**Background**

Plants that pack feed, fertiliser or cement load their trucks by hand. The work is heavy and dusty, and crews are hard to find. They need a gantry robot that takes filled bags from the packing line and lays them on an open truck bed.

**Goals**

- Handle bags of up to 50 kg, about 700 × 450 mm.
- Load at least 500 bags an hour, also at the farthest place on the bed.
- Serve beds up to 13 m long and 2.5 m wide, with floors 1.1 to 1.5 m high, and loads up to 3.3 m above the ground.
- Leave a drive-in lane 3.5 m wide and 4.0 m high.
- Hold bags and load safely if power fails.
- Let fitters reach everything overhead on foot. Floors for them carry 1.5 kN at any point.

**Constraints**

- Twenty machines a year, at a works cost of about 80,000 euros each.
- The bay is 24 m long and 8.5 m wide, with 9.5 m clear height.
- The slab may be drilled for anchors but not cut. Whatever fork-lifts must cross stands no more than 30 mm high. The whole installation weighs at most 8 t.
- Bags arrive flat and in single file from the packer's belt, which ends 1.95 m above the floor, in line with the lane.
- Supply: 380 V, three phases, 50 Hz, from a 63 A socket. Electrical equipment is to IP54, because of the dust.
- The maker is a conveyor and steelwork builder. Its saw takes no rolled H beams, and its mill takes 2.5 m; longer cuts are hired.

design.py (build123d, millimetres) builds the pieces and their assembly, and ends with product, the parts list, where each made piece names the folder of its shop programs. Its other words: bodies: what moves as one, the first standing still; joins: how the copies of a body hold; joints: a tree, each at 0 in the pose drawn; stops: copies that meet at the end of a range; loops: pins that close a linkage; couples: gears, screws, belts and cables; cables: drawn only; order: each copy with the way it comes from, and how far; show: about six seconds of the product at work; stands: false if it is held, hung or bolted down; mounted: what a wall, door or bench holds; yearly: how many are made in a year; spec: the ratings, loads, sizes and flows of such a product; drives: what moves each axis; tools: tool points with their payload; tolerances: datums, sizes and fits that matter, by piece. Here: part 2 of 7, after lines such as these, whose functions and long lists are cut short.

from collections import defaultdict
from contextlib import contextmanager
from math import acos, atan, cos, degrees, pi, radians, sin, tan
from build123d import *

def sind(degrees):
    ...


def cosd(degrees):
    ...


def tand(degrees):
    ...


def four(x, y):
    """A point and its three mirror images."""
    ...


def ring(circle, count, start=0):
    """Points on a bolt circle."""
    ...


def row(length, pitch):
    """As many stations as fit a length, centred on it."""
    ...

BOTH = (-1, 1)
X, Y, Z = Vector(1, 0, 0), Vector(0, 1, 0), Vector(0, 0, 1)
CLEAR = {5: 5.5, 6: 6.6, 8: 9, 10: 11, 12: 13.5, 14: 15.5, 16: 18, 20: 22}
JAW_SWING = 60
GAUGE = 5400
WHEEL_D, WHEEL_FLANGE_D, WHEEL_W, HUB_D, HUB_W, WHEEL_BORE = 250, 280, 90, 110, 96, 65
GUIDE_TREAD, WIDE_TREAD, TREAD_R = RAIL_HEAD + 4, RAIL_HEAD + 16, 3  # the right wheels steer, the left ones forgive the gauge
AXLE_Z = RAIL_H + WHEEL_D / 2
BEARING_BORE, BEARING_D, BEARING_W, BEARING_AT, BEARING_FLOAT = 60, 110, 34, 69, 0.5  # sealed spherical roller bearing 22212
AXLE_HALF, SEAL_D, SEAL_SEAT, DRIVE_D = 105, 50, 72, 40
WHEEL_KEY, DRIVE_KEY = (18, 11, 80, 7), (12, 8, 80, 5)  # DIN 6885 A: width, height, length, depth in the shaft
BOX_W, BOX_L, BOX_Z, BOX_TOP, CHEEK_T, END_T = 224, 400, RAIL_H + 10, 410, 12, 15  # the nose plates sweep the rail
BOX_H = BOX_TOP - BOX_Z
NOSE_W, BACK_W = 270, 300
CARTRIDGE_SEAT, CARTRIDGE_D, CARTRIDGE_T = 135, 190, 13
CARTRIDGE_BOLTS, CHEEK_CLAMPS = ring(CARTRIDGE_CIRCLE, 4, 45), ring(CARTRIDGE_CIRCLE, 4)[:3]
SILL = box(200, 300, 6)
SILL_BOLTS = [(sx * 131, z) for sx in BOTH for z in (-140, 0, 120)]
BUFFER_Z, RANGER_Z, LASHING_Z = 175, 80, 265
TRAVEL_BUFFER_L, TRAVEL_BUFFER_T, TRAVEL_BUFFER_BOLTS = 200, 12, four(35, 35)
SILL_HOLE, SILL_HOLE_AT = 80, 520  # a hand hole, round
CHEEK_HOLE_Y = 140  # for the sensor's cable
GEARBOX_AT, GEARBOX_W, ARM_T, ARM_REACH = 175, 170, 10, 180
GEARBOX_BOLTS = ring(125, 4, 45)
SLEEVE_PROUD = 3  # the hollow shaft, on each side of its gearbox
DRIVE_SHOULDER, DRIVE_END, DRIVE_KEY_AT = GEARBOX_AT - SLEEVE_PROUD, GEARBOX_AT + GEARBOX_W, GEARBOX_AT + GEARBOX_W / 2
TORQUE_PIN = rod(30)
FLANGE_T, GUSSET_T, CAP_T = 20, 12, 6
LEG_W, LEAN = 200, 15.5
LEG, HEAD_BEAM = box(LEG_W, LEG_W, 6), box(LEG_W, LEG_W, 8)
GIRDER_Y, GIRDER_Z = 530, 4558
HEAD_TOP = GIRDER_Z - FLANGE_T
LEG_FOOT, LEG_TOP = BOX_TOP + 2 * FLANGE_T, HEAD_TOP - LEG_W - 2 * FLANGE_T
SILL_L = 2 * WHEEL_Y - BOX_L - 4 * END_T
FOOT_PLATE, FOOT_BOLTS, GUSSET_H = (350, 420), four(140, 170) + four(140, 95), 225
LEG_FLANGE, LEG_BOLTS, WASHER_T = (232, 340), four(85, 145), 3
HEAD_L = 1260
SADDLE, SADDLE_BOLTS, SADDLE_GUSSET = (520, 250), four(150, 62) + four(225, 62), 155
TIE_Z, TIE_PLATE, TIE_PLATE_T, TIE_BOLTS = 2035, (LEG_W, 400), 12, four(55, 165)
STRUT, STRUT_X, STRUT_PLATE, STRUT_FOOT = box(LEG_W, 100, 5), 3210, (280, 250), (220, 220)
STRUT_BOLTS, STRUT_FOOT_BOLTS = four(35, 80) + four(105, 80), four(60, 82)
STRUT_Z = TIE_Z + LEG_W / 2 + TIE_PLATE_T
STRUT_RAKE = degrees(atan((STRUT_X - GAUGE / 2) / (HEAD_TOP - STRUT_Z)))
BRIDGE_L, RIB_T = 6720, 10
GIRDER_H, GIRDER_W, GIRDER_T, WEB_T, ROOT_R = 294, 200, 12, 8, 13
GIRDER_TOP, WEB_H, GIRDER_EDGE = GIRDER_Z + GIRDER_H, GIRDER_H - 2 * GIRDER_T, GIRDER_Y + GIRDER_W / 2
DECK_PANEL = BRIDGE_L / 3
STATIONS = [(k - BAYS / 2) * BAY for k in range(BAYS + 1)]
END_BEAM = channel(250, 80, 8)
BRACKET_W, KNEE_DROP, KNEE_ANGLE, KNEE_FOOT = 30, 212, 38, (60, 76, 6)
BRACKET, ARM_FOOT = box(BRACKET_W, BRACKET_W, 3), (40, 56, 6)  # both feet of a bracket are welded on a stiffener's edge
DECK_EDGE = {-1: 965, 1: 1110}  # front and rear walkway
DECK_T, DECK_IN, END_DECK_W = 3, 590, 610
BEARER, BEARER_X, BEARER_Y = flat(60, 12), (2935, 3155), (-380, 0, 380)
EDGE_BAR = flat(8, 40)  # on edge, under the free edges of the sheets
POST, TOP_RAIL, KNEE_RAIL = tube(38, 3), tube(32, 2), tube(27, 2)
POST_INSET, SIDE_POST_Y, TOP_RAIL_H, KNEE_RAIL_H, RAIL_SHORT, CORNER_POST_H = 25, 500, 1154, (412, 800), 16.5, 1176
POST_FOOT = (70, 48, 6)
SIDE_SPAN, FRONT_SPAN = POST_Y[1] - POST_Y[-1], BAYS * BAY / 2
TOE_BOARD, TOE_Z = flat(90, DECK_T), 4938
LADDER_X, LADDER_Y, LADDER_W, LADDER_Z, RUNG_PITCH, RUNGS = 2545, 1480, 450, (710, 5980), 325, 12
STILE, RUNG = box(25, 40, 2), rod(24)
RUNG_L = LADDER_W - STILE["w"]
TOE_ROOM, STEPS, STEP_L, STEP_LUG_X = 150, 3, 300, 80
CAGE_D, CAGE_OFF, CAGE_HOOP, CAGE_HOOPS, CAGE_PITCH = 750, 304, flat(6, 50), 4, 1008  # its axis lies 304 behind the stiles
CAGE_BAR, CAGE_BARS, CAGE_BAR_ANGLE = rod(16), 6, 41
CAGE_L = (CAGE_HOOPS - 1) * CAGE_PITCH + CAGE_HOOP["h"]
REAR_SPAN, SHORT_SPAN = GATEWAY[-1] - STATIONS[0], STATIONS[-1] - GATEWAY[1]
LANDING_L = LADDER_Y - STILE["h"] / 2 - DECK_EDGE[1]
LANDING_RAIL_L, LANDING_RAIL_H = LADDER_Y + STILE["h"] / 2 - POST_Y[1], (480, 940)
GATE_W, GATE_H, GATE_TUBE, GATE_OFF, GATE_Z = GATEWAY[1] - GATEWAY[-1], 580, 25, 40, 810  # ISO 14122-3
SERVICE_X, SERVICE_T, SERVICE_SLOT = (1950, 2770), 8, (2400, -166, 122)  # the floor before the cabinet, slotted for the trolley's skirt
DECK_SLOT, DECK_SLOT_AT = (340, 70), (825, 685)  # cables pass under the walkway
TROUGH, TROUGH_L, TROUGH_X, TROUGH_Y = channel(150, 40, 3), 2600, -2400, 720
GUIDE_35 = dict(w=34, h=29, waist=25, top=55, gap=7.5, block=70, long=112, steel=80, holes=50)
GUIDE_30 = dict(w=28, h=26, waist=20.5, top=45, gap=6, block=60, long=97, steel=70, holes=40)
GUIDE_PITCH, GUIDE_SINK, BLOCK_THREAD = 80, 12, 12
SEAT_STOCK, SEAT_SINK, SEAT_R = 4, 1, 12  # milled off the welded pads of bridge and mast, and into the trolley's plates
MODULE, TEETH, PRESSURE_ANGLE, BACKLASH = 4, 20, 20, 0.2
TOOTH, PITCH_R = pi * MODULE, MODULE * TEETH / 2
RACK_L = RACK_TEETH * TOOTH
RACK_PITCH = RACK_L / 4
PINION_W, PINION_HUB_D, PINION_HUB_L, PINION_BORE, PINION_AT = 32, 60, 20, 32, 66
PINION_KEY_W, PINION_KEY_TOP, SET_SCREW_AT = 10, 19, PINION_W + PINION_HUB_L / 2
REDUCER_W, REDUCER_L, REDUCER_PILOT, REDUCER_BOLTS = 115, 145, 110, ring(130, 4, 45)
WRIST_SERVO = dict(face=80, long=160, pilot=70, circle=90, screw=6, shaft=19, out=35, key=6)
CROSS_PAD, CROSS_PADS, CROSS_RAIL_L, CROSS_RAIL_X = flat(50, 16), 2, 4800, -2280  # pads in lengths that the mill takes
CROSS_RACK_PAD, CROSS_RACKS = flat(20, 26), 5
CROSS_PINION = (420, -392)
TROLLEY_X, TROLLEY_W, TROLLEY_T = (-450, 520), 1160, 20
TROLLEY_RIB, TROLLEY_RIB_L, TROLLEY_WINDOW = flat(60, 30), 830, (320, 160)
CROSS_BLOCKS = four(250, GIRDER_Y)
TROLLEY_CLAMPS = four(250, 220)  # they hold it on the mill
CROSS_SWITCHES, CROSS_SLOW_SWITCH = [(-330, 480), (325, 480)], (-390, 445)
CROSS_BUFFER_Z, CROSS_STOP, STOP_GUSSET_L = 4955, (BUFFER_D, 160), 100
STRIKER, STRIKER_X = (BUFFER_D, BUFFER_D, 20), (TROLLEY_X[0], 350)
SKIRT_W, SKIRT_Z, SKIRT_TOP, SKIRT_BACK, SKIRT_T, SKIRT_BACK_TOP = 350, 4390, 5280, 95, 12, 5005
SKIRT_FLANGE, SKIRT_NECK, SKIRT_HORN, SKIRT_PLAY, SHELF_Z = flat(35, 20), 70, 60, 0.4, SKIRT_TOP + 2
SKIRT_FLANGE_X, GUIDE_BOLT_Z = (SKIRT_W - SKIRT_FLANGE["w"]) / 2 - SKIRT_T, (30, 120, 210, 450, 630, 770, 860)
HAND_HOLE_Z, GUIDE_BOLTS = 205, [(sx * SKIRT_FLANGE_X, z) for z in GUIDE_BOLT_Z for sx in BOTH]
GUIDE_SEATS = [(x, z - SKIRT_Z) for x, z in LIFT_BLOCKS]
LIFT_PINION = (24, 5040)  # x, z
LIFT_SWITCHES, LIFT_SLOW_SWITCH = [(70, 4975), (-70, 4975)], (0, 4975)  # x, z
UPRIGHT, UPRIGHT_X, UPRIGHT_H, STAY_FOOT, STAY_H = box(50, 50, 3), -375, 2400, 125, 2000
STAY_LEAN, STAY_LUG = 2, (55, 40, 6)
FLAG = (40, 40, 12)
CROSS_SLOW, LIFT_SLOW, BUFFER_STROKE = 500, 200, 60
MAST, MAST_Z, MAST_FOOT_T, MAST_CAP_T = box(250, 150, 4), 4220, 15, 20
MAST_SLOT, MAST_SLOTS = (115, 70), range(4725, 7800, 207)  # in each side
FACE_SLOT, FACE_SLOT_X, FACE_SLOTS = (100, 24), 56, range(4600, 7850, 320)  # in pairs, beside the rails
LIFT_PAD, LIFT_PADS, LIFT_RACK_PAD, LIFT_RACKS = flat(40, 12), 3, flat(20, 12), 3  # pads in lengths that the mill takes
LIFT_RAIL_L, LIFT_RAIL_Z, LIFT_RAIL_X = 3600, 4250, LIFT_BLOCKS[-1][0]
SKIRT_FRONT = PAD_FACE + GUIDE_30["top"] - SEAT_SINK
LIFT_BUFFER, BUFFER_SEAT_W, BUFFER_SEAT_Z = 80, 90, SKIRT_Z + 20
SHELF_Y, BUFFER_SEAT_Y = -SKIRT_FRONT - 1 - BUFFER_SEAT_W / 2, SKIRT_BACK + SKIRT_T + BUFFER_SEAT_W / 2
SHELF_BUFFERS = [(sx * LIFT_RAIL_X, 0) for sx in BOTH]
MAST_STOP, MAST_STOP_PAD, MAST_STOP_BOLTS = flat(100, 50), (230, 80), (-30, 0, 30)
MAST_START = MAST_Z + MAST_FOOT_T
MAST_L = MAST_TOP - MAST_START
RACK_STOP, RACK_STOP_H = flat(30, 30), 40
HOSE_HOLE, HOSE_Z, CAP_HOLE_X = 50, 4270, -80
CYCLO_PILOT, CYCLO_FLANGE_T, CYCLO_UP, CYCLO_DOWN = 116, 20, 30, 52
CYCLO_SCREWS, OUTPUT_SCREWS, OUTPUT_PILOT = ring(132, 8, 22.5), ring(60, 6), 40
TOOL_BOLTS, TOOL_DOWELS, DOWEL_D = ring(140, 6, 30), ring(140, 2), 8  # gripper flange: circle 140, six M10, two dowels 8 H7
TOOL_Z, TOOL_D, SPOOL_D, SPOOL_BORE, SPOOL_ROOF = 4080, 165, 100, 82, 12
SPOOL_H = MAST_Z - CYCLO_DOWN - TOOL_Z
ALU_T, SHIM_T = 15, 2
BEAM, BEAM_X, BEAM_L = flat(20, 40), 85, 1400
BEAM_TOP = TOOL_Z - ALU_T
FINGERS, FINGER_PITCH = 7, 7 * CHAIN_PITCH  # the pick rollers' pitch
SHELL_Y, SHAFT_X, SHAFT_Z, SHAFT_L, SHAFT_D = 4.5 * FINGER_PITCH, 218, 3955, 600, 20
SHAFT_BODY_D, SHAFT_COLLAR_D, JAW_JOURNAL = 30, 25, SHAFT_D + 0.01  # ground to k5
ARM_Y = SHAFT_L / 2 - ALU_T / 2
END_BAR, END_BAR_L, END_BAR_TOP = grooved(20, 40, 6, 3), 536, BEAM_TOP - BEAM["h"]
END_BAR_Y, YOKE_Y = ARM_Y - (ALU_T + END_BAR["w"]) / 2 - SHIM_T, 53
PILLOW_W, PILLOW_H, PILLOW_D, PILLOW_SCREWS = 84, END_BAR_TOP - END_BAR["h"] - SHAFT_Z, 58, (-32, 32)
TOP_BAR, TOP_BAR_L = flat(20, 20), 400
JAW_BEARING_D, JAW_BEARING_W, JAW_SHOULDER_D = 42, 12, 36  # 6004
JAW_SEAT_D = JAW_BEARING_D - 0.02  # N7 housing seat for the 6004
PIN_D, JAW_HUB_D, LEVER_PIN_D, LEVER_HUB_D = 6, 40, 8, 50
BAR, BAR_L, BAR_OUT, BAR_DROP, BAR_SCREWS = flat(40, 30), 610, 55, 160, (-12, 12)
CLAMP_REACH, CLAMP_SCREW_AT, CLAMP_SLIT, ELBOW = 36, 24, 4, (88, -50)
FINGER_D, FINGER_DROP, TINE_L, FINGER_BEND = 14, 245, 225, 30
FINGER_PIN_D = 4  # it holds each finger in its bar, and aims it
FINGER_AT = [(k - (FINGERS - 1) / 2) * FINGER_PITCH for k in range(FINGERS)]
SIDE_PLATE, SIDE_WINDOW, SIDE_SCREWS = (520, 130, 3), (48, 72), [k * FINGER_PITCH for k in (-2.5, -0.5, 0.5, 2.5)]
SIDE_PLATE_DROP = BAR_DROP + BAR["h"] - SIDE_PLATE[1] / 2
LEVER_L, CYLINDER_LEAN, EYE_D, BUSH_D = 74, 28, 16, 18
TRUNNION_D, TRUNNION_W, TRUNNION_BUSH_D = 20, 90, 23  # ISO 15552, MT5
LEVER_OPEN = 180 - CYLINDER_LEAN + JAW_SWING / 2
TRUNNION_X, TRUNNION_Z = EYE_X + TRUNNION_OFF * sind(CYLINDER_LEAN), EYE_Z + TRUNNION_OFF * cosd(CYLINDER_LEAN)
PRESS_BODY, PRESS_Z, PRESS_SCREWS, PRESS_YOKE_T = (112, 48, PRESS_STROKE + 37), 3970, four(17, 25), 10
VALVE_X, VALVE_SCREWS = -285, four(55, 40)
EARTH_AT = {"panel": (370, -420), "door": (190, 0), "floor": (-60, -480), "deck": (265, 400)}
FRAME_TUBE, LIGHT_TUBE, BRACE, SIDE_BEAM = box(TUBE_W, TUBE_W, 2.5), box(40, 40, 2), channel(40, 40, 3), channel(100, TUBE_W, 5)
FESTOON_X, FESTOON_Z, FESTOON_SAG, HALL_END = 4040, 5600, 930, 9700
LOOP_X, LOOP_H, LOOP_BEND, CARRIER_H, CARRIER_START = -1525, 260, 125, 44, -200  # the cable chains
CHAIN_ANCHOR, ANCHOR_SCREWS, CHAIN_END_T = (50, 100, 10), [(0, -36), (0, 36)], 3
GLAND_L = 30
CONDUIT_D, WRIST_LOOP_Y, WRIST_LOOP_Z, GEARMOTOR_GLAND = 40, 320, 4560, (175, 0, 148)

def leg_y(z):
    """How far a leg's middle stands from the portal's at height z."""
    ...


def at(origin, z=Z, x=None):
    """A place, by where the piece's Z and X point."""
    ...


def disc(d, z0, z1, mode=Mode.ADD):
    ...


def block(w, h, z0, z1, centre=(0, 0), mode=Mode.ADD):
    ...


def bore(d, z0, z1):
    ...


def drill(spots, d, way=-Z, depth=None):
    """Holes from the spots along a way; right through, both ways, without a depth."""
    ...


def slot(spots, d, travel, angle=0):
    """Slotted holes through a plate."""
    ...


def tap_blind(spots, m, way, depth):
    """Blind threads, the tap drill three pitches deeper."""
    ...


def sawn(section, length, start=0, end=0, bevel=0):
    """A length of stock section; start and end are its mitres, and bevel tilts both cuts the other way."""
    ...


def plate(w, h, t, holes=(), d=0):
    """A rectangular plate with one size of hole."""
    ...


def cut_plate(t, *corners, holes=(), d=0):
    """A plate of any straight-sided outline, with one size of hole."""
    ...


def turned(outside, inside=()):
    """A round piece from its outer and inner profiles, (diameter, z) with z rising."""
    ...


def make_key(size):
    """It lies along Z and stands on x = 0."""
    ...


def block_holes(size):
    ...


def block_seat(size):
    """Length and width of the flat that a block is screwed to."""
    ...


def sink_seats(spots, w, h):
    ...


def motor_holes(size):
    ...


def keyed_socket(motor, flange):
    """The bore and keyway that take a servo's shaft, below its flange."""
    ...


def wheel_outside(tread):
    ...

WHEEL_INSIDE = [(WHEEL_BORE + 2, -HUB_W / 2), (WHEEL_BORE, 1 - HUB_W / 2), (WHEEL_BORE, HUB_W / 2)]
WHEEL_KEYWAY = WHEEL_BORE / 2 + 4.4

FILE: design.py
def rail_wheel(tread):
    with BuildPart() as wheel:
        add(turned(wheel_outside(tread), WHEEL_INSIDE))
        fillet(wheel.edges().filter_by(GeomType.CIRCLE).filter_by(lambda edge: round(2 * edge.radius) == WHEEL_D), TREAD_R)
        block(WHEEL_KEYWAY, WHEEL_KEY[0], -HUB_W / 2, HUB_W / 2, (WHEEL_KEYWAY / 2, 0), Mode.SUBTRACT)
    return wheel.part


def make_guide_wheel():
    return rail_wheel(GUIDE_TREAD)


def make_wide_wheel():
    return rail_wheel(WIDE_TREAD)


JOURNAL, WHEEL_SEAT, COLLAR_D = BEARING_BORE + 0.02, WHEEL_BORE + 0.09, 72  # ground to k6 and u6
AXLE_MIDDLE = [(JOURNAL - 2, -AXLE_HALF), (JOURNAL, 1 - AXLE_HALF), (JOURNAL, -BEARING_AT), (COLLAR_D, -BEARING_AT), (COLLAR_D, -HUB_W / 2),
               (WHEEL_SEAT, -HUB_W / 2), (WHEEL_SEAT, BEARING_AT - 2), (WHEEL_SEAT - 1, BEARING_AT), (JOURNAL, BEARING_AT), (JOURNAL, AXLE_HALF - 1), (JOURNAL - 2, AXLE_HALF)]
AXLE_DRIVEN = AXLE_MIDDLE + [(SEAL_D, AXLE_HALF), (SEAL_D, DRIVE_SHOULDER - 2), (SEAL_D - 1.5, DRIVE_SHOULDER), (DRIVE_D - 0.02, DRIVE_SHOULDER),
                             (DRIVE_D - 0.02, DRIVE_END - 1), (DRIVE_D - 2, DRIVE_END)]
AXLE_SEATS = [AXLE_DRIVEN[:3], AXLE_DRIVEN[5:8], AXLE_DRIVEN[8:11], AXLE_DRIVEN[11:14]]  # bearing, wheel, bearing, seal
KEY_SEATS = [(WHEEL_KEY, WHEEL_BORE / 2 - WHEEL_KEY[3], 0), (DRIVE_KEY, DRIVE_D / 2 - DRIVE_KEY[3], DRIVE_KEY_AT)]  # key, x of its floor, z


def make_idler_axle():
    key, floor, z = KEY_SEATS[0]
    with BuildPart() as axle:
        add(turned(AXLE_MIDDLE))
        add(Pos(floor, 0, z) * make_key(key), mode=Mode.SUBTRACT)
    return axle.part


def make_drive_axle():
    with BuildPart() as axle:
        add(turned(AXLE_DRIVEN))
        for key, floor, z in KEY_SEATS:
            add(Pos(floor, 0, z) * make_key(key), mode=Mode.SUBTRACT)
        tap_blind([(0, 0, DRIVE_END)], 12, -Z, 24)
    return axle.part


AXLE_RING = [(d, z) for d in (COLLAR_D + 2, WHEEL_BORE + 0.2) for z in (HUB_W / 2, BEARING_AT)]


def make_axle_ring():
    """The outboard bearing's shoulder, against the wheel's hub."""
    return turned(AXLE_RING[:2], AXLE_RING[2:])


def roller_track(play=0):
    """Where a wheel bearing's barrel rollers meet its outer ring."""
    return [(d + play, z) for d, z in ((78, 0), (78, 3), (94, 3), (98, BEARING_W / 2), (94, BEARING_W - 3), (78, BEARING_W - 3), (78, BEARING_W))]


def make_wheel_bearing_inner():
    return turned(roller_track(), [(BEARING_BORE, 0), (BEARING_BORE, BEARING_W)])


def make_wheel_bearing_outer():
    return turned([(BEARING_D, 0), (BEARING_D, BEARING_W)], roller_track(0.1))


BEARING_STOP = BEARING_AT + BEARING_W + BEARING_FLOAT - BOX_W / 2
CARTRIDGE_END, CARTRIDGE_H, SEAL_AT = BEARING_AT - BOX_W / 2 - 1, 20, 10
CARTRIDGE_OUTSIDE = [(CARTRIDGE_SEAT - 2, CARTRIDGE_END), (CARTRIDGE_SEAT - 0.06, CARTRIDGE_END + 1), (CARTRIDGE_SEAT - 0.06, 0), (CARTRIDGE_D, 0),
                     (CARTRIDGE_D, CARTRIDGE_T - 1), (CARTRIDGE_D - 2, CARTRIDGE_T), (124, CARTRIDGE_T), (116, CARTRIDGE_H)]
CARTRIDGE_INSIDE = [(BEARING_D + 2, CARTRIDGE_END), (BEARING_D, CARTRIDGE_END + 1), (BEARING_D, BEARING_STOP), (98, BEARING_STOP), (98, 0), (56, 0), (56, SEAL_AT),
                    (SEAL_SEAT, SEAL_AT), (SEAL_SEAT, CARTRIDGE_H - 1), (SEAL_SEAT + 1, CARTRIDGE_H)]


def make_bearing_cartridge():
    with BuildPart() as cartridge:
        add(turned(CARTRIDGE_OUTSIDE, CARTRIDGE_INSIDE))
        drill(CARTRIDGE_BOLTS, CLEAR[12])
    return cartridge.part


def make_shaft_seal():
    """Its lip is drawn as it sits on the shaft."""
    return turned([(SEAL_SEAT, 0), (SEAL_SEAT, 8)], [(SEAL_D + 4, 0), (SEAL_D, 2), (SEAL_D + 4, 6), (SEAL_D + 4, 8)])


def wheel_cheek(seat):
    """About the axle, which comes in through the slot below."""
    with BuildPart() as cheek:
        with BuildSketch():
            with Locations((0, BOX_Z + BOX_H / 2 - AXLE_Z)):
                Rectangle(BOX_L, BOX_H)
            Circle(seat / 2, mode=Mode.SUBTRACT)
            Rectangle(BEARING_BORE + 6, BOX_H, align=(Align.CENTER, Align.MAX), mode=Mode.SUBTRACT)
        extrude(amount=CHEEK_T / 2, both=True)
        drill(CARTRIDGE_BOLTS, 12)
        drill(CHEEK_CLAMPS, CLEAR[6])  # they hold it on the mill, and the cartridge covers them
        drill([(side * CHEEK_HOLE_Y, RANGER_Z - AXLE_Z) for side in BOTH], 16)
    return cheek.part


def make_wheel_cheek():
    return wheel_cheek(CARTRIDGE_SEAT)


def make_nose_plate():
    middle = BOX_Z + BOX_H / 2
    with BuildPart() as nose:
        add(plate(NOSE_W, BOX_H, END_T, [(sx * 85, LASHING_Z + 15 - middle) for sx in BOTH], 22))  # lashing holes
        drill([(0, LASHING_Z - middle)] + [(sx * 85, LASHING_Z - 30 - middle) for sx in BOTH], 16)
        drill([(x, BUFFER_Z - middle + z) for x, z in TRAVEL_BUFFER_BOLTS], 12)
        drill([(0, RANGER_Z - middle)], 18)
    return nose.part


def make_back_plate():
    return plate(BACK_W, BOX_H, END_T, SILL_BOLTS, 12)


def make_sill_flange():
    return plate(BACK_W, BOX_H, END_T, SILL_BOLTS, CLEAR[12])


def make_sill():
    with BuildPart() as sill:
        add(sawn(SILL, SILL_L))
        drill([(-SILL["w"] / 2, 0, SILL_HOLE_AT)], SILL_HOLE, X, 10)
    return sill.part


def make_box_top():
    return plate(*FOOT_PLATE, FLANGE_T, FOOT_BOLTS, 20)


def make_torque_pin():
    return sawn(TORQUE_PIN, GEARBOX_AT - BOX_W / 2 - 1)


def make_torque_arm():
    with BuildPart() as arm:
        with BuildSketch():
            Circle(82)
            with Locations((ARM_REACH / 2, 0)):
                SlotCenterToCenter(ARM_REACH, 70)
        extrude(amount=ARM_T / 2, both=True)
        Hole(35)
        drill(GEARBOX_BOLTS, CLEAR[10])
        drill([(ARM_REACH, 0)], TORQUE_PIN["d"] + 0.4)
    return arm.part


def make_axle_washer():
    with BuildPart() as washer:
        Cylinder(27, CAP_T)
        Hole(CLEAR[12] / 2)
    return washer.part


def make_hollow_gearmotor(motor_d):
    """About its hollow shaft; the motor stands along X."""
    with BuildPart() as case:
        block(300, 220, 0, GEARBOX_W - 10, (50, 0))
        fillet(case.edges().filter_by(Axis.Z), 45)
        disc(150, 0, GEARBOX_W)
        with Locations(*ring(125, 6)):  # cover screws
            disc(13, GEARBOX_W, GEARBOX_W + 6)
        with Locations(*[(x, 0) for x in (-45, 50, 145)]):  # ribs
            block(12, 232, 10, GEARBOX_W - 20)
        with Locations(at((0, 0, GEARBOX_W / 2), X, Z)):
            disc(160, 195, 215)
            disc(motor_d, 215, 470)
            with PolarLocations(motor_d / 2, 20):  # cooling fins
                block(16, 5, 225, 470)
            disc(motor_d + 34, 470, 598)  # cowl
            disc(motor_d + 20, 598, 606)
            block(65, 95, 290, 385, (motor_d / 2 + 25, 0))  # terminal box
        bore(55, 0, GEARBOX_W)
        bore(90, 30, GEARBOX_W - 30)
        drill([(*spot, 0) for spot in GEARBOX_BOLTS], 10, Z, 20)
    return case.part


def make_sleeve(d, key):
    reach = d / 2 + key[1] - key[3] + 0.3
    with BuildPart() as sleeve:
        disc(54.9, -SLEEVE_PROUD, GEARBOX_W + SLEEVE_PROUD)
        disc(89, 30.05, GEARBOX_W - 30.05)
        Hole(d / 2)
        block(reach, key[0], -SLEEVE_PROUD, GEARBOX_W + SLEEVE_PROUD, (reach / 2, 0), Mode.SUBTRACT)
    return sleeve.part


# ---------------------------------------------------------------- legs

def make_leg():
    return sawn(LEG, (LEG_TOP - LEG_FOOT) / cosd(LEAN), -LEAN, -LEAN)


def make_foot_plate():
    return plate(*FOOT_PLATE, FLANGE_T, FOOT_BOLTS, CLEAR[20])


def foot_gusset(width, lean):
    top = GUSSET_H * tand(lean)
    return cut_plate(GUSSET_T, (0, 0), (width, 0), (width, 50), (top + 15, GUSSET_H), (top, GUSSET_H))


def make_side_gusset():
    return foot_gusset(70, 0)


def make_toe_gusset():
    return foot_gusset(95, -LEAN)


def make_heel_gusset():
    return foot_gusset(95, LEAN)


def make_leg_flange():
    return plate(*LEG_FLANGE, FLANGE_T, LEG_BOLTS, CLEAR[16])


def make_head_flange():
    return plate(*LEG_FLANGE, FLANGE_T, LEG_BOLTS, 16)


def make_head_beam():
    return sawn(HEAD_BEAM, HEAD_L)


def make_saddle():
    return plate(*SADDLE, FLANGE_T, SADDLE_BOLTS, CLEAR[20])


def make_saddle_gusset():
    return cut_plate(GUSSET_T, (0, 0), (SADDLE_GUSSET, 0), (SADDLE_GUSSET, 15), (15, SADDLE_GUSSET), (0, SADDLE_GUSSET))


TIE_OFF = LEG_W / 2 + FLANGE_T + TIE_PLATE_T
TIE_HALF = leg_y(TIE_Z) - TIE_OFF / cosd(LEAN)


def h_beam(depth, length):
    """A rolled H about its middle, along X, its web upright."""
    with BuildPart() as beam:
        with BuildSketch(Plane.YZ):
            Rectangle(GIRDER_W, depth)
            with Locations(*[(side * (GIRDER_W + WEB_T) / 2, 0) for side in BOTH]):
                RectangleRounded(GIRDER_W, depth - 2 * GIRDER_T, ROOT_R, mode=Mode.SUBTRACT)
        extrude(amount=length / 2, both=True)
    return beam.part


def make_tie():
    """Mitred to the legs' lean."""
    with BuildPart() as tie:
        add(h_beam(LEG_W, 2 * TIE_HALF + LEG_W))
        for side in BOTH:
            split(bisect_by=Plane((side * TIE_HALF, 0, 0), z_dir=(side * cosd(LEAN), 0, sind(LEAN))), keep=Keep.BOTTOM)
            drill([(side * GIRDER_Y + y, x, LEG_W / 2) for x, y in STRUT_FOOT_BOLTS], CLEAR[16], depth=GIRDER_T)
    return tie.part


def make_tie_plate():
    return plate(*TIE_PLATE, TIE_PLATE_T, TIE_BOLTS, CLEAR[16])


def make_tie_pad():
    return plate(*TIE_PLATE, FLANGE_T, TIE_BOLTS, 16)


def make_strut():
    return sawn(STRUT, (HEAD_TOP - STRUT_Z) / cosd(STRUT_RAKE), STRUT_RAKE, STRUT_RAKE)


def make_strut_foot():
    return plate(*STRUT_FOOT, TIE_PLATE_T, STRUT_FOOT_BOLTS, CLEAR[16])


def make_strut_plate():
    return plate(*STRUT_PLATE, FLANGE_T, STRUT_BOLTS, CLEAR[16])


# ---------------------------------------------------------------- bridge

def make_girder():
    with BuildPart() as girder:
        add(h_beam(GIRDER_H, BRIDGE_L))
        for centre, spots, m in ((GAUGE / 2, SADDLE_BOLTS, 20), (STRUT_X, STRUT_BOLTS, 16)):
            drill([(side * centre + x, y, -GIRDER_H / 2) for side in BOTH for x, y in spots], CLEAR[m], Z, GIRDER_T)
    return girder.part


def make_stiffener():
    w, snipe = (GIRDER_W - WEB_T) / 2, 15
    return cut_plate(RIB_T, (snipe, 0), (w, 0), (w, WEB_H), (snipe, WEB_H), (0, WEB_H - snipe), (0, snipe))


def make_end_beam():
    return sawn(END_BEAM, 2 * GIRDER_Y - GIRDER_W)


def pad(section, length, stations, m):
    """A flat bar with a row of holes."""
    with BuildPart() as bar:
        add(sawn(section, length))
        drill([(0, 0, z) for z in stations], m, Y)
    return bar.part


def make_deck_bearer():
    length = 2 * GIRDER_Y - GIRDER_W
    return pad(BEARER, length, [length / 2 + y for y in BEARER_Y], 10)


def make_edge_bar():
    return sawn(EDGE_BAR, 2 * GIRDER_Y - GIRDER_W)


def make_edge_bearer():
    return sawn(BEARER, 2 * GIRDER_Y - GIRDER_W)


def make_landing_bar():
    return sawn(EDGE_BAR, LADDER_W - BRACKET_W)


def rail_pad(section, length, guide):
    """The rail is pushed against its shoulder."""
    shoulder = (section["w"] - guide["w"]) / 2
    with BuildPart() as seat:
        add(pad(section, length, row(length, GUIDE_PITCH), 8))
        block(shoulder, SEAT_STOCK, 0, length, ((section["w"] - shoulder) / 2, (section["h"] + SEAT_STOCK) / 2))
    return seat.part


def make_cross_rail_pad():
    return rail_pad(CROSS_PAD, CROSS_RAIL_L / CROSS_PADS, GUIDE_35)


def make_cross_rack_pad():
    return pad(CROSS_RACK_PAD, RACK_L, row(RACK_L, RACK_PITCH), 8)


def make_cross_stop():
    return plate(*CROSS_STOP, FLANGE_T, [(0, CROSS_BUFFER_Z - GIRDER_TOP - CROSS_STOP[1] / 2)], 12)


def make_stop_gusset():
    return cut_plate(FLANGE_T, (0, 0), (STOP_GUSSET_L, 0), (STOP_GUSSET_L, 20), (20, CROSS_STOP[1]), (0, CROSS_STOP[1]))


def make_striker():
    return plate(*STRIKER)


def make_switch_flag():
    return plate(*FLAG)


def make_cross_flag():
    return plate(CROSS_SLOW + BUFFER_STROKE, *FLAG[1:])


def make_lift_flag():
    return plate(LIFT_SLOW + BUFFER_STROKE, *FLAG[1:])


def make_front_arm():
    return sawn(BRACKET, DECK_EDGE[-1] - BRACKET_W - GIRDER_EDGE - ARM_FOOT[2])


def make_rear_arm():
    return sawn(BRACKET, DECK_EDGE[1] - BRACKET_W - GIRDER_EDGE - ARM_FOOT[2])


def make_knee_brace():
    return sawn(BRACKET, KNEE_DROP / sind(KNEE_ANGLE), KNEE_ANGLE, KNEE_ANGLE - 90)


def make_arm_foot():
    return plate(*ARM_FOOT)


def make_knee_foot():
    return plate(*KNEE_FOOT)


def make_edge_tube():
    return sawn(BRACKET, BRIDGE_L / 2)


def make_front_deck():
    return plate(DECK_PANEL, DECK_EDGE[-1] - DECK_IN, DECK_T)


def make_rear_deck():
    with BuildPart() as deck:
        with BuildSketch():
            Rectangle(DECK_PANEL, DECK_EDGE[1] - DECK_IN)
            with Locations((DECK_SLOT_AT[0], DECK_SLOT_AT[1] - (DECK_EDGE[1] + DECK_IN) / 2)):
                RectangleRounded(*DECK_SLOT, 5, mode=Mode.SUBTRACT)
        extrude(amount=DECK_T / 2, both=True)
    return deck.part


def make_service_deck():
    (start, end), (deep, front, back), half = SERVICE_X, SERVICE_SLOT, GIRDER_Y - GIRDER_W / 2
    return cut_plate(SERVICE_T, (start, -half), (end, -half), (end, half), (start, half), (start, back), (deep, back), (deep, front), (start, front))


def earthed(sheet, name):
    """A sheet with the hole for its earth stud."""
    with BuildPart() as piece:
        add(sheet)
        drill([EARTH_AT[name]], 6)
    return piece.part


def make_end_deck():
    middle = (BRIDGE_L - END_DECK_W) / 2
    return earthed(plate(END_DECK_W, 2 * DECK_IN, DECK_T, [(x - middle, y) for x in BEARER_X for y in BEARER_Y], CLEAR[10]), "deck")


def make_cable_trough():
    return sawn(TROUGH, TROUGH_L)


def make_chain_anchor():
    return plate(*CHAIN_ANCHOR, ANCHOR_SCREWS, 6)


def make_chain_end(strands):
    """A cable chain's end bracket."""
    with BuildPart() as bracket:
        block(CHAIN_ANCHOR[0], strands * CARRIER_H + 2 * CHAIN_END_T, 0, CARRIER_H - CHAIN_ANCHOR[2])
        block(CHAIN_ANCHOR[0], strands * CARRIER_H, CHAIN_END_T, CARRIER_H, mode=Mode.SUBTRACT)
        drill(ANCHOR_SCREWS, CLEAR[6])
    return bracket.part


def make_post_foot():
    return plate(*POST_FOOT, [(0, 0)], 8)


def make_post():
    """The knee rails pass through it, and the top rail lies in its cope."""
    with BuildPart() as post:
        add(sawn(POST, TOP_RAIL_H - 8))
        drill([(0, 0, z) for z in KNEE_RAIL_H], KNEE_RAIL["d"] + 0.2, X)
        drill([(0, 0, TOP_RAIL_H)], TOP_RAIL["d"], X)
    return post.part


def make_corner_post():
    return sawn(POST, CORNER_POST_H)


def end_cap(section):
    """Welded over an open tube."""
    with BuildPart() as cap:
        with BuildSketch():
            if section["type"] == "tube":
                Circle(section["d"] / 2)
            else:
                RectangleRounded(section["w"], section["h"], section["r"])
        extrude(amount=DECK_T / 2, both=True)
    return cap.part


def make_post_cap():
    return end_cap(POST)


def make_arm_cap():
    return end_cap(TOP_RAIL)


def make_edge_cap():
    return end_cap(BRACKET)


def make_stile_cap():
    return end_cap(STILE)


def make_frame_cap():
    return end_cap(FRAME_TUBE)


def handrail(section, span, both_ends=True):
    """Coped to a corner post on z = 0, and to another at the end of its span."""
    with BuildPart() as rail:
        add(Pos(0, 0, RAIL_SHORT) * sawn(section, span - RAIL_SHORT * (1 + both_ends)))
        drill([(0, 0, 0), (0, 0, span)][:1 + both_ends], POST["d"], X)
    return rail.part


def make_front_top_rail():
    return handrail(TOP_RAIL, FRONT_SPAN, False)


def make_front_knee_rail():
    return handrail(KNEE_RAIL, FRONT_SPAN, False)


def make_rear_top_rail():
    return handrail(TOP_RAIL, REAR_SPAN)


def make_rear_knee_rail():
    return handrail(KNEE_RAIL, REAR_SPAN)


def make_short_top_rail():
    return handrail(TOP_RAIL, SHORT_SPAN)


def make_short_knee_rail():
    return handrail(KNEE_RAIL, SHORT_SPAN)


def make_landing_rail():
    return handrail(TOP_RAIL, LANDING_RAIL_L, False)


def make_side_top_rail():
    return handrail(TOP_RAIL, SIDE_SPAN)


def make_side_knee_rail():
    return handrail(KNEE_RAIL, SIDE_SPAN)


def make_festoon_arm():
    return handrail(TOP_RAIL, FESTOON_X - STATIONS[-1], False)


def make_front_toe_board():
    return sawn(TOE_BOARD, BRIDGE_L / 2)


def make_rear_toe_board():
    return sawn(TOE_BOARD, REAR_SPAN + POST["d"])


def make_short_toe_board():
    return sawn(TOE_BOARD, SHORT_SPAN + POST["d"])


def make_side_toe_board():
    return sawn(TOE_BOARD, SIDE_SPAN + POST["d"])


def make_ladder_stile():
    return sawn(STILE, LADDER_Z[1] - LADDER_Z[0])


def make_ladder_rung():
    return sawn(RUNG, RUNG_L)


def make_cage_hoop():
    """About the cage's axis; its ends meet the ladder's stiles."""
    outside, half = CAGE_D + 2 * CAGE_HOOP["w"], CAGE_HOOP["h"] / 2
    with BuildPart() as hoop:
        disc(outside, -half, half)
        bore(CAGE_D, -half, half)
        block(outside, CAGE_D, -half, half, (0, -CAGE_OFF - CAGE_D / 2), Mode.SUBTRACT)
    return hoop.part


def make_cage_bar():
    return sawn(CAGE_BAR, CAGE_L)


def make_ladder_stay():
    return sawn(BRACKET, LANDING_L)


def make_landing():
    return plate(LADDER_W + BRACKET_W, LANDING_L, DECK_T)


def make_step_lug():
    """About its step; it reaches back to the leaning leg, and is coped to pass the ladder's lowest rung."""
    off, half = (TOE_ROOM + RUNG["d"] / 2) / cosd(LEAN), 45
    with BuildPart() as lug:
        add(cut_plate(GUSSET_T, (25, -25), (25, 25), (-off - half * tand(LEAN), half), (-off + half * tand(LEAN), -half), holes=[(0, 0)], d=RUNG["d"] + 0.2))
        slot([(-off, 0)], RUNG["d"] + 2, RUNG["d"] + 2)
    return lug.part


def make_leg_step():
    return sawn(RUNG, STEP_L)


def make_gate_hinge():
    """About its pin. Two lugs reach the post, and the upper one carries the closing spring."""
    reach = GATE_OFF - POST["d"] / 2
    with BuildPart() as hinge:
        block(30, 2 * reach, GATE_H / 2 + 0.05, GATE_H / 2 + 8)
        disc(12, 0, GATE_H / 2 + 8)
        mirror(about=Plane.XY)
        disc(28, GATE_H / 2 + 8, GATE_H / 2 + 45)
    return hinge.part


def make_gate_leaf():
    with BuildPart() as leaf:
        block(GATE_W + GATE_TUBE, GATE_TUBE, -GATE_H / 2, GATE_H / 2, (GATE_W / 2, 0))
        block(GATE_W - GATE_TUBE, GATE_TUBE, GATE_TUBE - GATE_H / 2, GATE_H / 2 - GATE_TUBE, (GATE_W / 2, 0), Mode.SUBTRACT)
        with Locations(at((GATE_W, 0, 0), Y)):
            disc(20, 0, GATE_OFF - POST["d"] / 2)  # it shuts against the other post
        Hole(6.05)
    return leaf.part


# ---------------------------------------------------------------- trolley, mast and wrist

def make_trolley_plate():
    front, back = SKIRT_FRONT + TROLLEY_T + 1, SKIRT_BACK + SKIRT_T
    with BuildPart() as deck:
        with BuildSketch():
            with Locations((sum(TROLLEY_X) / 2, 0)):
                RectangleRounded(TROLLEY_X[1] - TROLLEY_X[0], TROLLEY_W, 15)
            with Locations((0, (back - front) / 2)):
                Rectangle(SKIRT_W + SKIRT_PLAY, front + back + SKIRT_PLAY, mode=Mode.SUBTRACT)
            with Locations((0, -350), (0, 350)):  # lightening windows
                RectangleRounded(*TROLLEY_WINDOW, 40, mode=Mode.SUBTRACT)
            with Locations(*[(STRIKER_X[1], sy * GIRDER_Y) for sy in BOTH]):  # the drive's end runs in between the stops
                Rectangle(TROLLEY_W, CROSS_STOP[0] + 40, align=(Align.MIN, Align.CENTER), mode=Mode.SUBTRACT)
        extrude(amount=TROLLEY_T / 2, both=True)
        with Locations(*CROSS_BLOCKS):
            drill(block_holes(GUIDE_35), CLEAR[8])
        with Locations(CROSS_PINION):
            Hole(REDUCER_PILOT / 2)
            drill(REDUCER_BOLTS, 8)
        drill([*CROSS_SWITCHES, CROSS_SLOW_SWITCH], 18)
        drill(TROLLEY_CLAMPS, CLEAR[8])
        sink_seats(CROSS_BLOCKS, *block_seat(GUIDE_35))
    return deck.part


def make_trolley_rib():
    """On edge under the trolley's plate, along a side of the skirt: it carries the mast's weight and sway out to the blocks."""
    return sawn(TROLLEY_RIB, TROLLEY_RIB_L)


def make_guide_plate():
    """The front of the trolley's skirt, from its lower edge up: it carries the lift blocks and the lift drive. It is machined loose, and bolted on."""
    with BuildPart() as front:
        with BuildSketch():
            Rectangle(SKIRT_W, SKIRT_TOP - SKIRT_Z, align=(Align.CENTER, Align.MIN))
        extrude(amount=TROLLEY_T / 2, both=True)
        drill([(0, HAND_HOLE_Z)], 140)  # hand hole, to grease the rack
        with Locations(*GUIDE_SEATS):
            Hole(16)
            drill(block_holes(GUIDE_30), CLEAR[8])
        with Locations((LIFT_PINION[0], LIFT_PINION[1] - SKIRT_Z)):
            Hole(REDUCER_PILOT / 2)
            drill(REDUCER_BOLTS, 8)
        drill(GUIDE_BOLTS, CLEAR[8])
        sink_seats(GUIDE_SEATS, *block_seat(GUIDE_30)[::-1])
    return front.part


def make_skirt_side():
    """Its horn reaches over the guide plate, and carries the buffers' shelf."""
    deep, low, high, tip = SKIRT_FRONT + SKIRT_BACK, SKIRT_BACK_TOP - SKIRT_Z, SHELF_Z - SKIRT_Z, SKIRT_FRONT + SHELF_Y - BUFFER_SEAT_W / 2
    horn = [(SKIRT_NECK, high), (SKIRT_NECK / 2, high + SKIRT_HORN), (0, high + SKIRT_HORN), (tip, high + TROLLEY_T), (tip, high), (0, high)]
    return cut_plate(SKIRT_T, (0, 0), (deep, 0), (deep, low), *horn, holes=[(deep / 2, HAND_HOLE_Z)], d=120)


def make_skirt_flange():
    return pad(SKIRT_FLANGE, SKIRT_TOP - SKIRT_Z, GUIDE_BOLT_Z, 8)


def make_skirt_back():
    with BuildPart() as back:
        with BuildSketch():
            Rectangle(SKIRT_W, SKIRT_BACK_TOP - SKIRT_Z, align=(Align.CENTER, Align.MIN))
        extrude(amount=SKIRT_T / 2, both=True)
        drill([(0, HAND_HOLE_Z)], 140)
        drill([(x, z - SKIRT_Z) for x, z in [*LIFT_SWITCHES, LIFT_SLOW_SWITCH]], 18)
    return back.part


def make_buffer_shelf():
    return plate(SKIRT_W - 2 * SKIRT_T, BUFFER_SEAT_W, TROLLEY_T, SHELF_BUFFERS, 12)


def make_buffer_seat():
    return plate(SKIRT_W, BUFFER_SEAT_W, TROLLEY_T, [(0, 0)], 12)


def make_cable_upright():
    return sawn(UPRIGHT, UPRIGHT_H)


CARRIER_ARM_L = TROUGH_Y + (TROUGH["w"] - UPRIGHT["h"]) / 2


def make_carrier_arm():
    return sawn(UPRIGHT, CARRIER_ARM_L)


def make_upright_stay():
    return sawn(BRACKET, STAY_H / cosd(STAY_LEAN), -STAY_LEAN, -STAY_LEAN)


def make_stay_lug():
    return plate(*STAY_LUG)


PINION_H, PINION_D = PINION_W + PINION_HUB_L, 2 * (PITCH_R + MODULE)
PINION_OUTSIDE = [(PINION_D - 2, 0), (PINION_D, 1), (PINION_D, PINION_W - 1), (PINION_D - 2, PINION_W), (PINION_HUB_D, PINION_W), (PINION_HUB_D, PINION_H - 1), (PINION_HUB_D - 2, PINION_H)]
PINION_INSIDE = [(PINION_BORE, 0), (PINION_BORE, PINION_H - 1), (PINION_BORE + 2, PINION_H)]
PINION_KEYWAY = PINION_KEY_TOP + 0.3


def flank(radius, side):
    """A point on the involute flank of the gap that is centred on X."""
    base = PITCH_R * cosd(PRESSURE_ANGLE)
    roll = acos(min(base / radius, 1))
    half = (TOOTH / 2 + BACKLASH) / (2 * PITCH_R) + tan(roll) - roll - tand(PRESSURE_ANGLE) + radians(PRESSURE_ANGLE)
    return radius * cos(half), side * radius * sin(half)


def make_pinion():
    base, root, tip = PITCH_R * cosd(PRESSURE_ANGLE), PITCH_R - 1.25 * MODULE, PITCH_R + MODULE + 1
    with BuildSketch() as gap:
        with BuildLine():
            for side in BOTH:
                Line(flank(root, side), flank(base, side))
                Spline(*[flank(base + (tip - base) * (k / 5) ** 2, side) for k in range(6)])
            ThreePointArc(flank(root, -1), (root, 0), flank(root, 1))
            Line(flank(tip, -1), flank(tip, 1))
        make_face()
        fillet(gap.vertices().group_by(Axis.X)[0], 0.45 * MODULE)
    with BuildPart() as pinion:
        add(turned(PINION_OUTSIDE, PINION_INSIDE))
        with BuildSketch():
            with PolarLocations(0, TEETH, 180 / TEETH):
                add(gap.sketch)
        extrude(amount=PINION_W, dir=Z, mode=Mode.SUBTRACT)
        block(PINION_KEYWAY, PINION_KEY_W, 0, PINION_H, (PINION_KEYWAY / 2, 0), Mode.SUBTRACT)
        drill([(PINION_HUB_D / 2, 0, SET_SCREW_AT)], 8, -X, PINION_HUB_D / 2)
    return pinion.part


def make_mast():
    """Back and sides in one folded sheet; the face closes it to a box."""
    w, h, t = MAST["w"], MAST["h"], MAST["wall"]
    with BuildPart() as mast:
        with BuildSketch():
            with Locations((0, -h / 2)):
                RectangleRounded(w, 2 * h, MAST["r"])
                RectangleRounded(w - 2 * t, 2 * (h - t), MAST["r"] - t, mode=Mode.SUBTRACT)
            with Locations((0, t)):
                Rectangle(2 * w, h, mode=Mode.INTERSECT)
        extrude(amount=MAST_L)
        with BuildSketch(Plane.YZ):
            with Locations(*[(0, z - MAST_START) for z in MAST_SLOTS]):
                SlotOverall(*MAST_SLOT, rotation=90)
        extrude(amount=w, both=True, mode=Mode.SUBTRACT)
        drill([(-w / 2, 0, HOSE_Z - MAST_START)], HOSE_HOLE, X, t)
    return mast.part


def make_mast_face():
    with BuildPart() as face:
        with BuildSketch():
            Rectangle(MAST["w"], MAST_L, align=(Align.CENTER, Align.MIN))
            with Locations(*[(sx * FACE_SLOT_X, z - MAST_START) for sx in BOTH for z in FACE_SLOTS]):
                SlotOverall(*FACE_SLOT, rotation=90, mode=Mode.SUBTRACT)
        extrude(amount=MAST["wall"] / 2, both=True)
    return face.part

def make_mast_foot():
    with BuildPart() as foot:
        with BuildSketch():
            RectangleRounded(MAST["w"], MAST["h"], MAST["r"])
        extrude(amount=MAST_FOOT_T / 2, both=True)
        Hole(CYCLO_PILOT / 2)
        drill(CYCLO_SCREWS, 6)
    return foot.part


def make_mast_cap():
    """It overhangs the trolley's buffers, so that the mast can't fall through, and hangs there while its drive is changed."""
    front, back = SHELF_Y - BUFFER_SEAT_W / 2, MAST["h"] / 2
    with BuildPart() as cap:
        with BuildSketch():
            with Locations((0, (front + back) / 2)):
                RectangleRounded(MAST["w"] + 20, back - front, MAST["r"])
        extrude(amount=MAST_CAP_T / 2, both=True)
        drill([(CAP_HOLE_X, 0)], 70)
    return cap.part


def make_conduit_gland():
    return turned([(HOSE_HOLE, -10), (HOSE_HOLE, 0), (62, 0), (62, 8), (52, 8), (52, GLAND_L)], [(34, -10), (34, 5), (CONDUIT_D, 5), (CONDUIT_D, GLAND_L)])


def make_lift_rail_pad():
    return rail_pad(LIFT_PAD, LIFT_RAIL_L / LIFT_PADS, GUIDE_30)


def make_lift_rack_pad():
    return pad(LIFT_RACK_PAD, RACK_L, row(RACK_L, RACK_PITCH), 8)


def make_rack_stop():
    return sawn(RACK_STOP, RACK_STOP_H)


def make_mast_stop_pad():
    return plate(*MAST_STOP_PAD, LIFT_PAD["h"], [(x, 0) for x in MAST_STOP_BOLTS], 12)


def make_mast_stop():
    with BuildPart() as stop:
        add(Pos(0, 0, -BUFFER_SEAT_W / 2) * sawn(MAST_STOP, BUFFER_SEAT_W))
        drill([(0, 0, z) for z in MAST_STOP_BOLTS], CLEAR[12], X)
    return stop.part


def make_wrist_reducer():
    with BuildPart() as case:
        disc(145, -CYCLO_FLANGE_T, 0)
        disc(CYCLO_PILOT - 0.04, 7 - CYCLO_DOWN, CYCLO_UP)
        drill(CYCLO_SCREWS, CLEAR[6])
        bore(100, -CYCLO_DOWN, -12)
        bore(106, -30, -12)  # race of the main bearings
        bore(30, -12, CYCLO_UP)
        bore(40, 5, 15)
        bore(WRIST_SERVO["pilot"], CYCLO_UP - 4, CYCLO_UP)
        drill([(*spot, CYCLO_UP) for spot in motor_holes(WRIST_SERVO)], 6, depth=20)
    return case.part


def make_wrist_output():
    with BuildPart() as output:
        disc(99.9, -CYCLO_DOWN, -13)
        disc(105.9, -29.95, -12.05)
        bore(OUTPUT_PILOT, -CYCLO_DOWN, 5 - CYCLO_DOWN)
        drill([(*spot, -CYCLO_DOWN) for spot in OUTPUT_SCREWS], 8, Z, 16)
    return output.part


def make_wrist_input():
    with BuildPart() as gear:
        disc(29.9, -11.95, CYCLO_UP - 6)
        disc(39.9, 5.05, 14.95)  # its bearing
        keyed_socket(WRIST_SERVO, CYCLO_UP)
    return gear.part


SPOOL_OUTSIDE = [(TOOL_D - 1, 0), (TOOL_D, 0.5), (TOOL_D, ALU_T - 0.5), (TOOL_D - 1, ALU_T), (SPOOL_D + 6, ALU_T), (SPOOL_D, ALU_T + 3), (SPOOL_D, SPOOL_H),
                 (OUTPUT_PILOT - 0.04, SPOOL_H), (OUTPUT_PILOT - 0.04, SPOOL_H + 3.5), (OUTPUT_PILOT - 1, SPOOL_H + 4)]
SPOOL_INSIDE = [(SPOOL_BORE + 1, 0), (SPOOL_BORE, 0.5), (SPOOL_BORE, SPOOL_H - SPOOL_ROOF), (28, SPOOL_H - SPOOL_ROOF), (28, SPOOL_H + 4)]


def make_wrist_flange():
    with BuildPart() as spool:
        add(turned(SPOOL_OUTSIDE, SPOOL_INSIDE))
        drill(TOOL_BOLTS, CLEAR[10])
        drill(TOOL_DOWELS, DOWEL_D)
        drill(OUTPUT_SCREWS, CLEAR[8])
    return spool.part


# ---------------------------------------------------------------- gripper

def make_gripper_plate():
    """Its tail carries the valves and the hose."""
    with BuildPart() as top:
        with BuildSketch() as outline:
            Rectangle(220, 220)
            Rectangle(90 - VALVE_X, 140, align=(Align.MAX, Align.CENTER))
            fillet(outline.vertices(), 12)
        extrude(amount=ALU_T / 2, both=True)
        Hole(40)
        drill(TOOL_BOLTS, 10)
        drill(TOOL_DOWELS, DOWEL_D)
        drill(four(BEAM_X, BEAM_X), 8)
        drill([(VALVE_X + x, y) for x, y in VALVE_SCREWS], CLEAR[6])
    return top.part


def make_gripper_beam():
    spots = [BEAM_X] + [SHELL_Y + side * y for side in BOTH for y in (END_BAR_Y, YOKE_Y)]
    with BuildPart() as beam:
        add(sawn(BEAM, BEAM_L))
        drill([(0, 0, BEAM_L / 2 + side * y) for side in BOTH for y in spots], CLEAR[8], Y)
        for z, way in ((0, Z), (BEAM_L, -Z)):
            tap_blind([(0, (TOP_BAR["h"] - BEAM["h"]) / 2, z)], 6, way, 13)
    return beam.part


def make_top_bar():
    return pad(TOP_BAR, TOP_BAR_L, [TOP_BAR_L / 2 + sx * BEAM_X for sx in BOTH], CLEAR[6])


def make_end_bar():
    with BuildPart() as bar:
        add(Pos(0, 0, -END_BAR_L / 2) * sawn(END_BAR, END_BAR_L))
        drill([(0, 0, sx * BEAM_X) for sx in BOTH], 8, Y)
        drill([(0, 0, sx * SHAFT_X + x) for sx in BOTH for x in PILLOW_SCREWS], CLEAR[8], Y)
    return bar.part


def make_pillow_block():
    """About its shaft; it hangs under an end bar, and its bearing goes in from +Z."""
    with BuildPart() as pillow:
        with BuildSketch() as outline:
            Rectangle(PILLOW_W, PILLOW_H, align=(Align.CENTER, Align.MIN))
            fillet(outline.vertices().group_by(Axis.Y)[0], 5)
            Circle(PILLOW_D / 2)
        extrude(amount=END_BAR["w"] / 2, both=True)
        with Locations((0, 0, END_BAR["w"] / 2)):
            CounterBoreHole(JAW_SHOULDER_D / 2, JAW_SEAT_D / 2, JAW_BEARING_W)
        tap_blind([(x, PILLOW_H, 0) for x in PILLOW_SCREWS], 8, -Y, 18)
    return pillow.part


def make_cylinder_yoke():
    """It stands on the beams, on y = 0."""
    high = TRUNNION_Z - BEAM_TOP
    with BuildPart() as yoke:
        with BuildSketch():
            Polygon((0, -42), (35, -42), (65, 0), (150, 0), (TRUNNION_X, high - 20), (TRUNNION_X, high + 18), (145, 42), (0, 42), align=None)
            with Locations((TRUNNION_X, high)):
                Circle(24)
            mirror(about=Plane.YZ)
        extrude(amount=ALU_T / 2, both=True)
        drill([(sx * TRUNNION_X, high) for sx in BOTH], TRUNNION_BUSH_D)
        drill(PRESS_SCREWS, CLEAR[6])
        tap_blind([(sx * BEAM_X, 0, 0) for sx in BOTH], 8, Y, 18)
    return yoke.part


JAW_SEAT_AT = END_BAR_Y + END_BAR["w"] / 2 - JAW_BEARING_W
JAW_SHAFT_END = [(SHAFT_BODY_D, JAW_SEAT_AT - 6), (SHAFT_COLLAR_D, JAW_SEAT_AT - 3), (SHAFT_COLLAR_D, JAW_SEAT_AT), (JAW_JOURNAL, JAW_SEAT_AT),
                 (JAW_JOURNAL, JAW_SEAT_AT + JAW_BEARING_W), (SHAFT_D - 0.02, JAW_SEAT_AT + JAW_BEARING_W + 1), (SHAFT_D - 0.02, SHAFT_L / 2 - 1), (SHAFT_D - 2, SHAFT_L / 2)]


def make_jaw_shaft():
    with BuildPart() as shaft:
        add(turned([(d, -z) for d, z in JAW_SHAFT_END[::-1]] + JAW_SHAFT_END))
        drill([(0, 0, side * ARM_Y) for side in BOTH], PIN_D, Y)
        drill([(0, 0, 0)], LEVER_PIN_D, X)
    return shaft.part


def jaw_arm_blank():
    """Cranked, with a square head."""
    half, head, (x, y) = BAR["w"] / 2, JAW_HUB_D / 2, ELBOW
    with BuildPart() as arm:
        with BuildSketch() as outline:
            Polygon((-CLAMP_REACH, -head), (head, -head), (x - BAR["w"], y - 8), (BAR_OUT - half, 20 - BAR_DROP), (BAR_OUT - half, -BAR_DROP), (BAR_OUT + half, -BAR_DROP),
                    (x, y), (2 * head, head), (-CLAMP_REACH, head), align=None)
            fillet(outline.vertices().filter_by(lambda corner: corner.X > 0 and corner.Y > 2 * y), 20)
        extrude(amount=ALU_T / 2, both=True)
        Hole(SHAFT_D / 2)
        drill([(0, 0, 0)], PIN_D, Y)
        drill([(-CLAMP_SCREW_AT, 0, 0)], 6, Y)
        drill([(-CLAMP_SCREW_AT, -CLAMP_SLIT / 2, 0)], CLEAR[6], -Y, head)
        tap_blind([(BAR_OUT + x, -BAR_DROP, 0) for x in BAR_SCREWS], 6, Y, 13)
    return arm.part


def make_jaw_arm():
    """A screw across the slit clamps it on the shaft, and a pin clocks it."""
    with BuildPart() as arm:
        add(jaw_arm_blank())
        block(CLAMP_REACH, CLAMP_SLIT, -ALU_T / 2, ALU_T / 2, (-CLAMP_REACH / 2, 0), Mode.SUBTRACT)
    return arm.part


def make_jaw_lever():
    angle = LEVER_OPEN - JAW_SWING
    eye = (LEVER_L * cosd(angle), LEVER_L * sind(angle))
    with BuildPart() as lever:
        with BuildSketch():
            Circle(LEVER_HUB_D / 2)
            with Locations((eye[0] / 2, eye[1] / 2)):
                SlotCenterToCenter(LEVER_L, 30, rotation=angle)
        extrude(amount=ALU_T / 2, both=True)
        Hole(SHAFT_BODY_D / 2)
        drill([eye], BUSH_D)
        drill([(0, 0, 0)], LEVER_PIN_D, X)
    return lever.part


def make_finger_bar():
    with BuildPart() as bar:
        add(Pos(0, 0, -BAR_L / 2) * sawn(BAR, BAR_L))
        drill([(0, 0, z) for z in FINGER_AT], FINGER_D, Y)
        drill([(0, 0, z) for z in FINGER_AT], FINGER_PIN_D, X)
        drill([(x, 0, side * ARM_Y) for x in BAR_SCREWS for side in BOTH], CLEAR[6], Y)
        tap_blind([(-BAR["w"] / 2, 0, z) for z in SIDE_SCREWS], 6, X, 12)
    return bar.part


def make_finger():
    with BuildPart() as finger:
        with BuildLine() as path:
            FilletPolyline((0, -BAR_DROP), (0, -FINGER_DROP), (-TINE_L, -FINGER_DROP), radius=FINGER_BEND)
        with BuildSketch(Plane((0, -BAR_DROP, 0), z_dir=Y)):
            Circle(FINGER_D / 2)
        sweep(path=path.line)
        chamfer([face.edge() for face in finger.faces().filter_by(GeomType.PLANE)], 1)
        drill([(0, -BAR_DROP - BAR["h"] / 2, 0)], FINGER_PIN_D, X)
    return finger.part


def make_side_plate():
    with BuildPart() as side:
        with BuildSketch():
            RectangleRounded(*SIDE_PLATE[:2], 6)
            with Locations((0, 12)):
                with GridLocations(84, 0, FINGERS - 1, 1):
                    RectangleRounded(*SIDE_WINDOW, 8, mode=Mode.SUBTRACT)
        extrude(amount=SIDE_PLATE[2] / 2, both=True)
        drill([(x, SIDE_PLATE_DROP - BAR_DROP - BAR["h"] / 2) for x in SIDE_SCREWS], CLEAR[6])
    return side.part
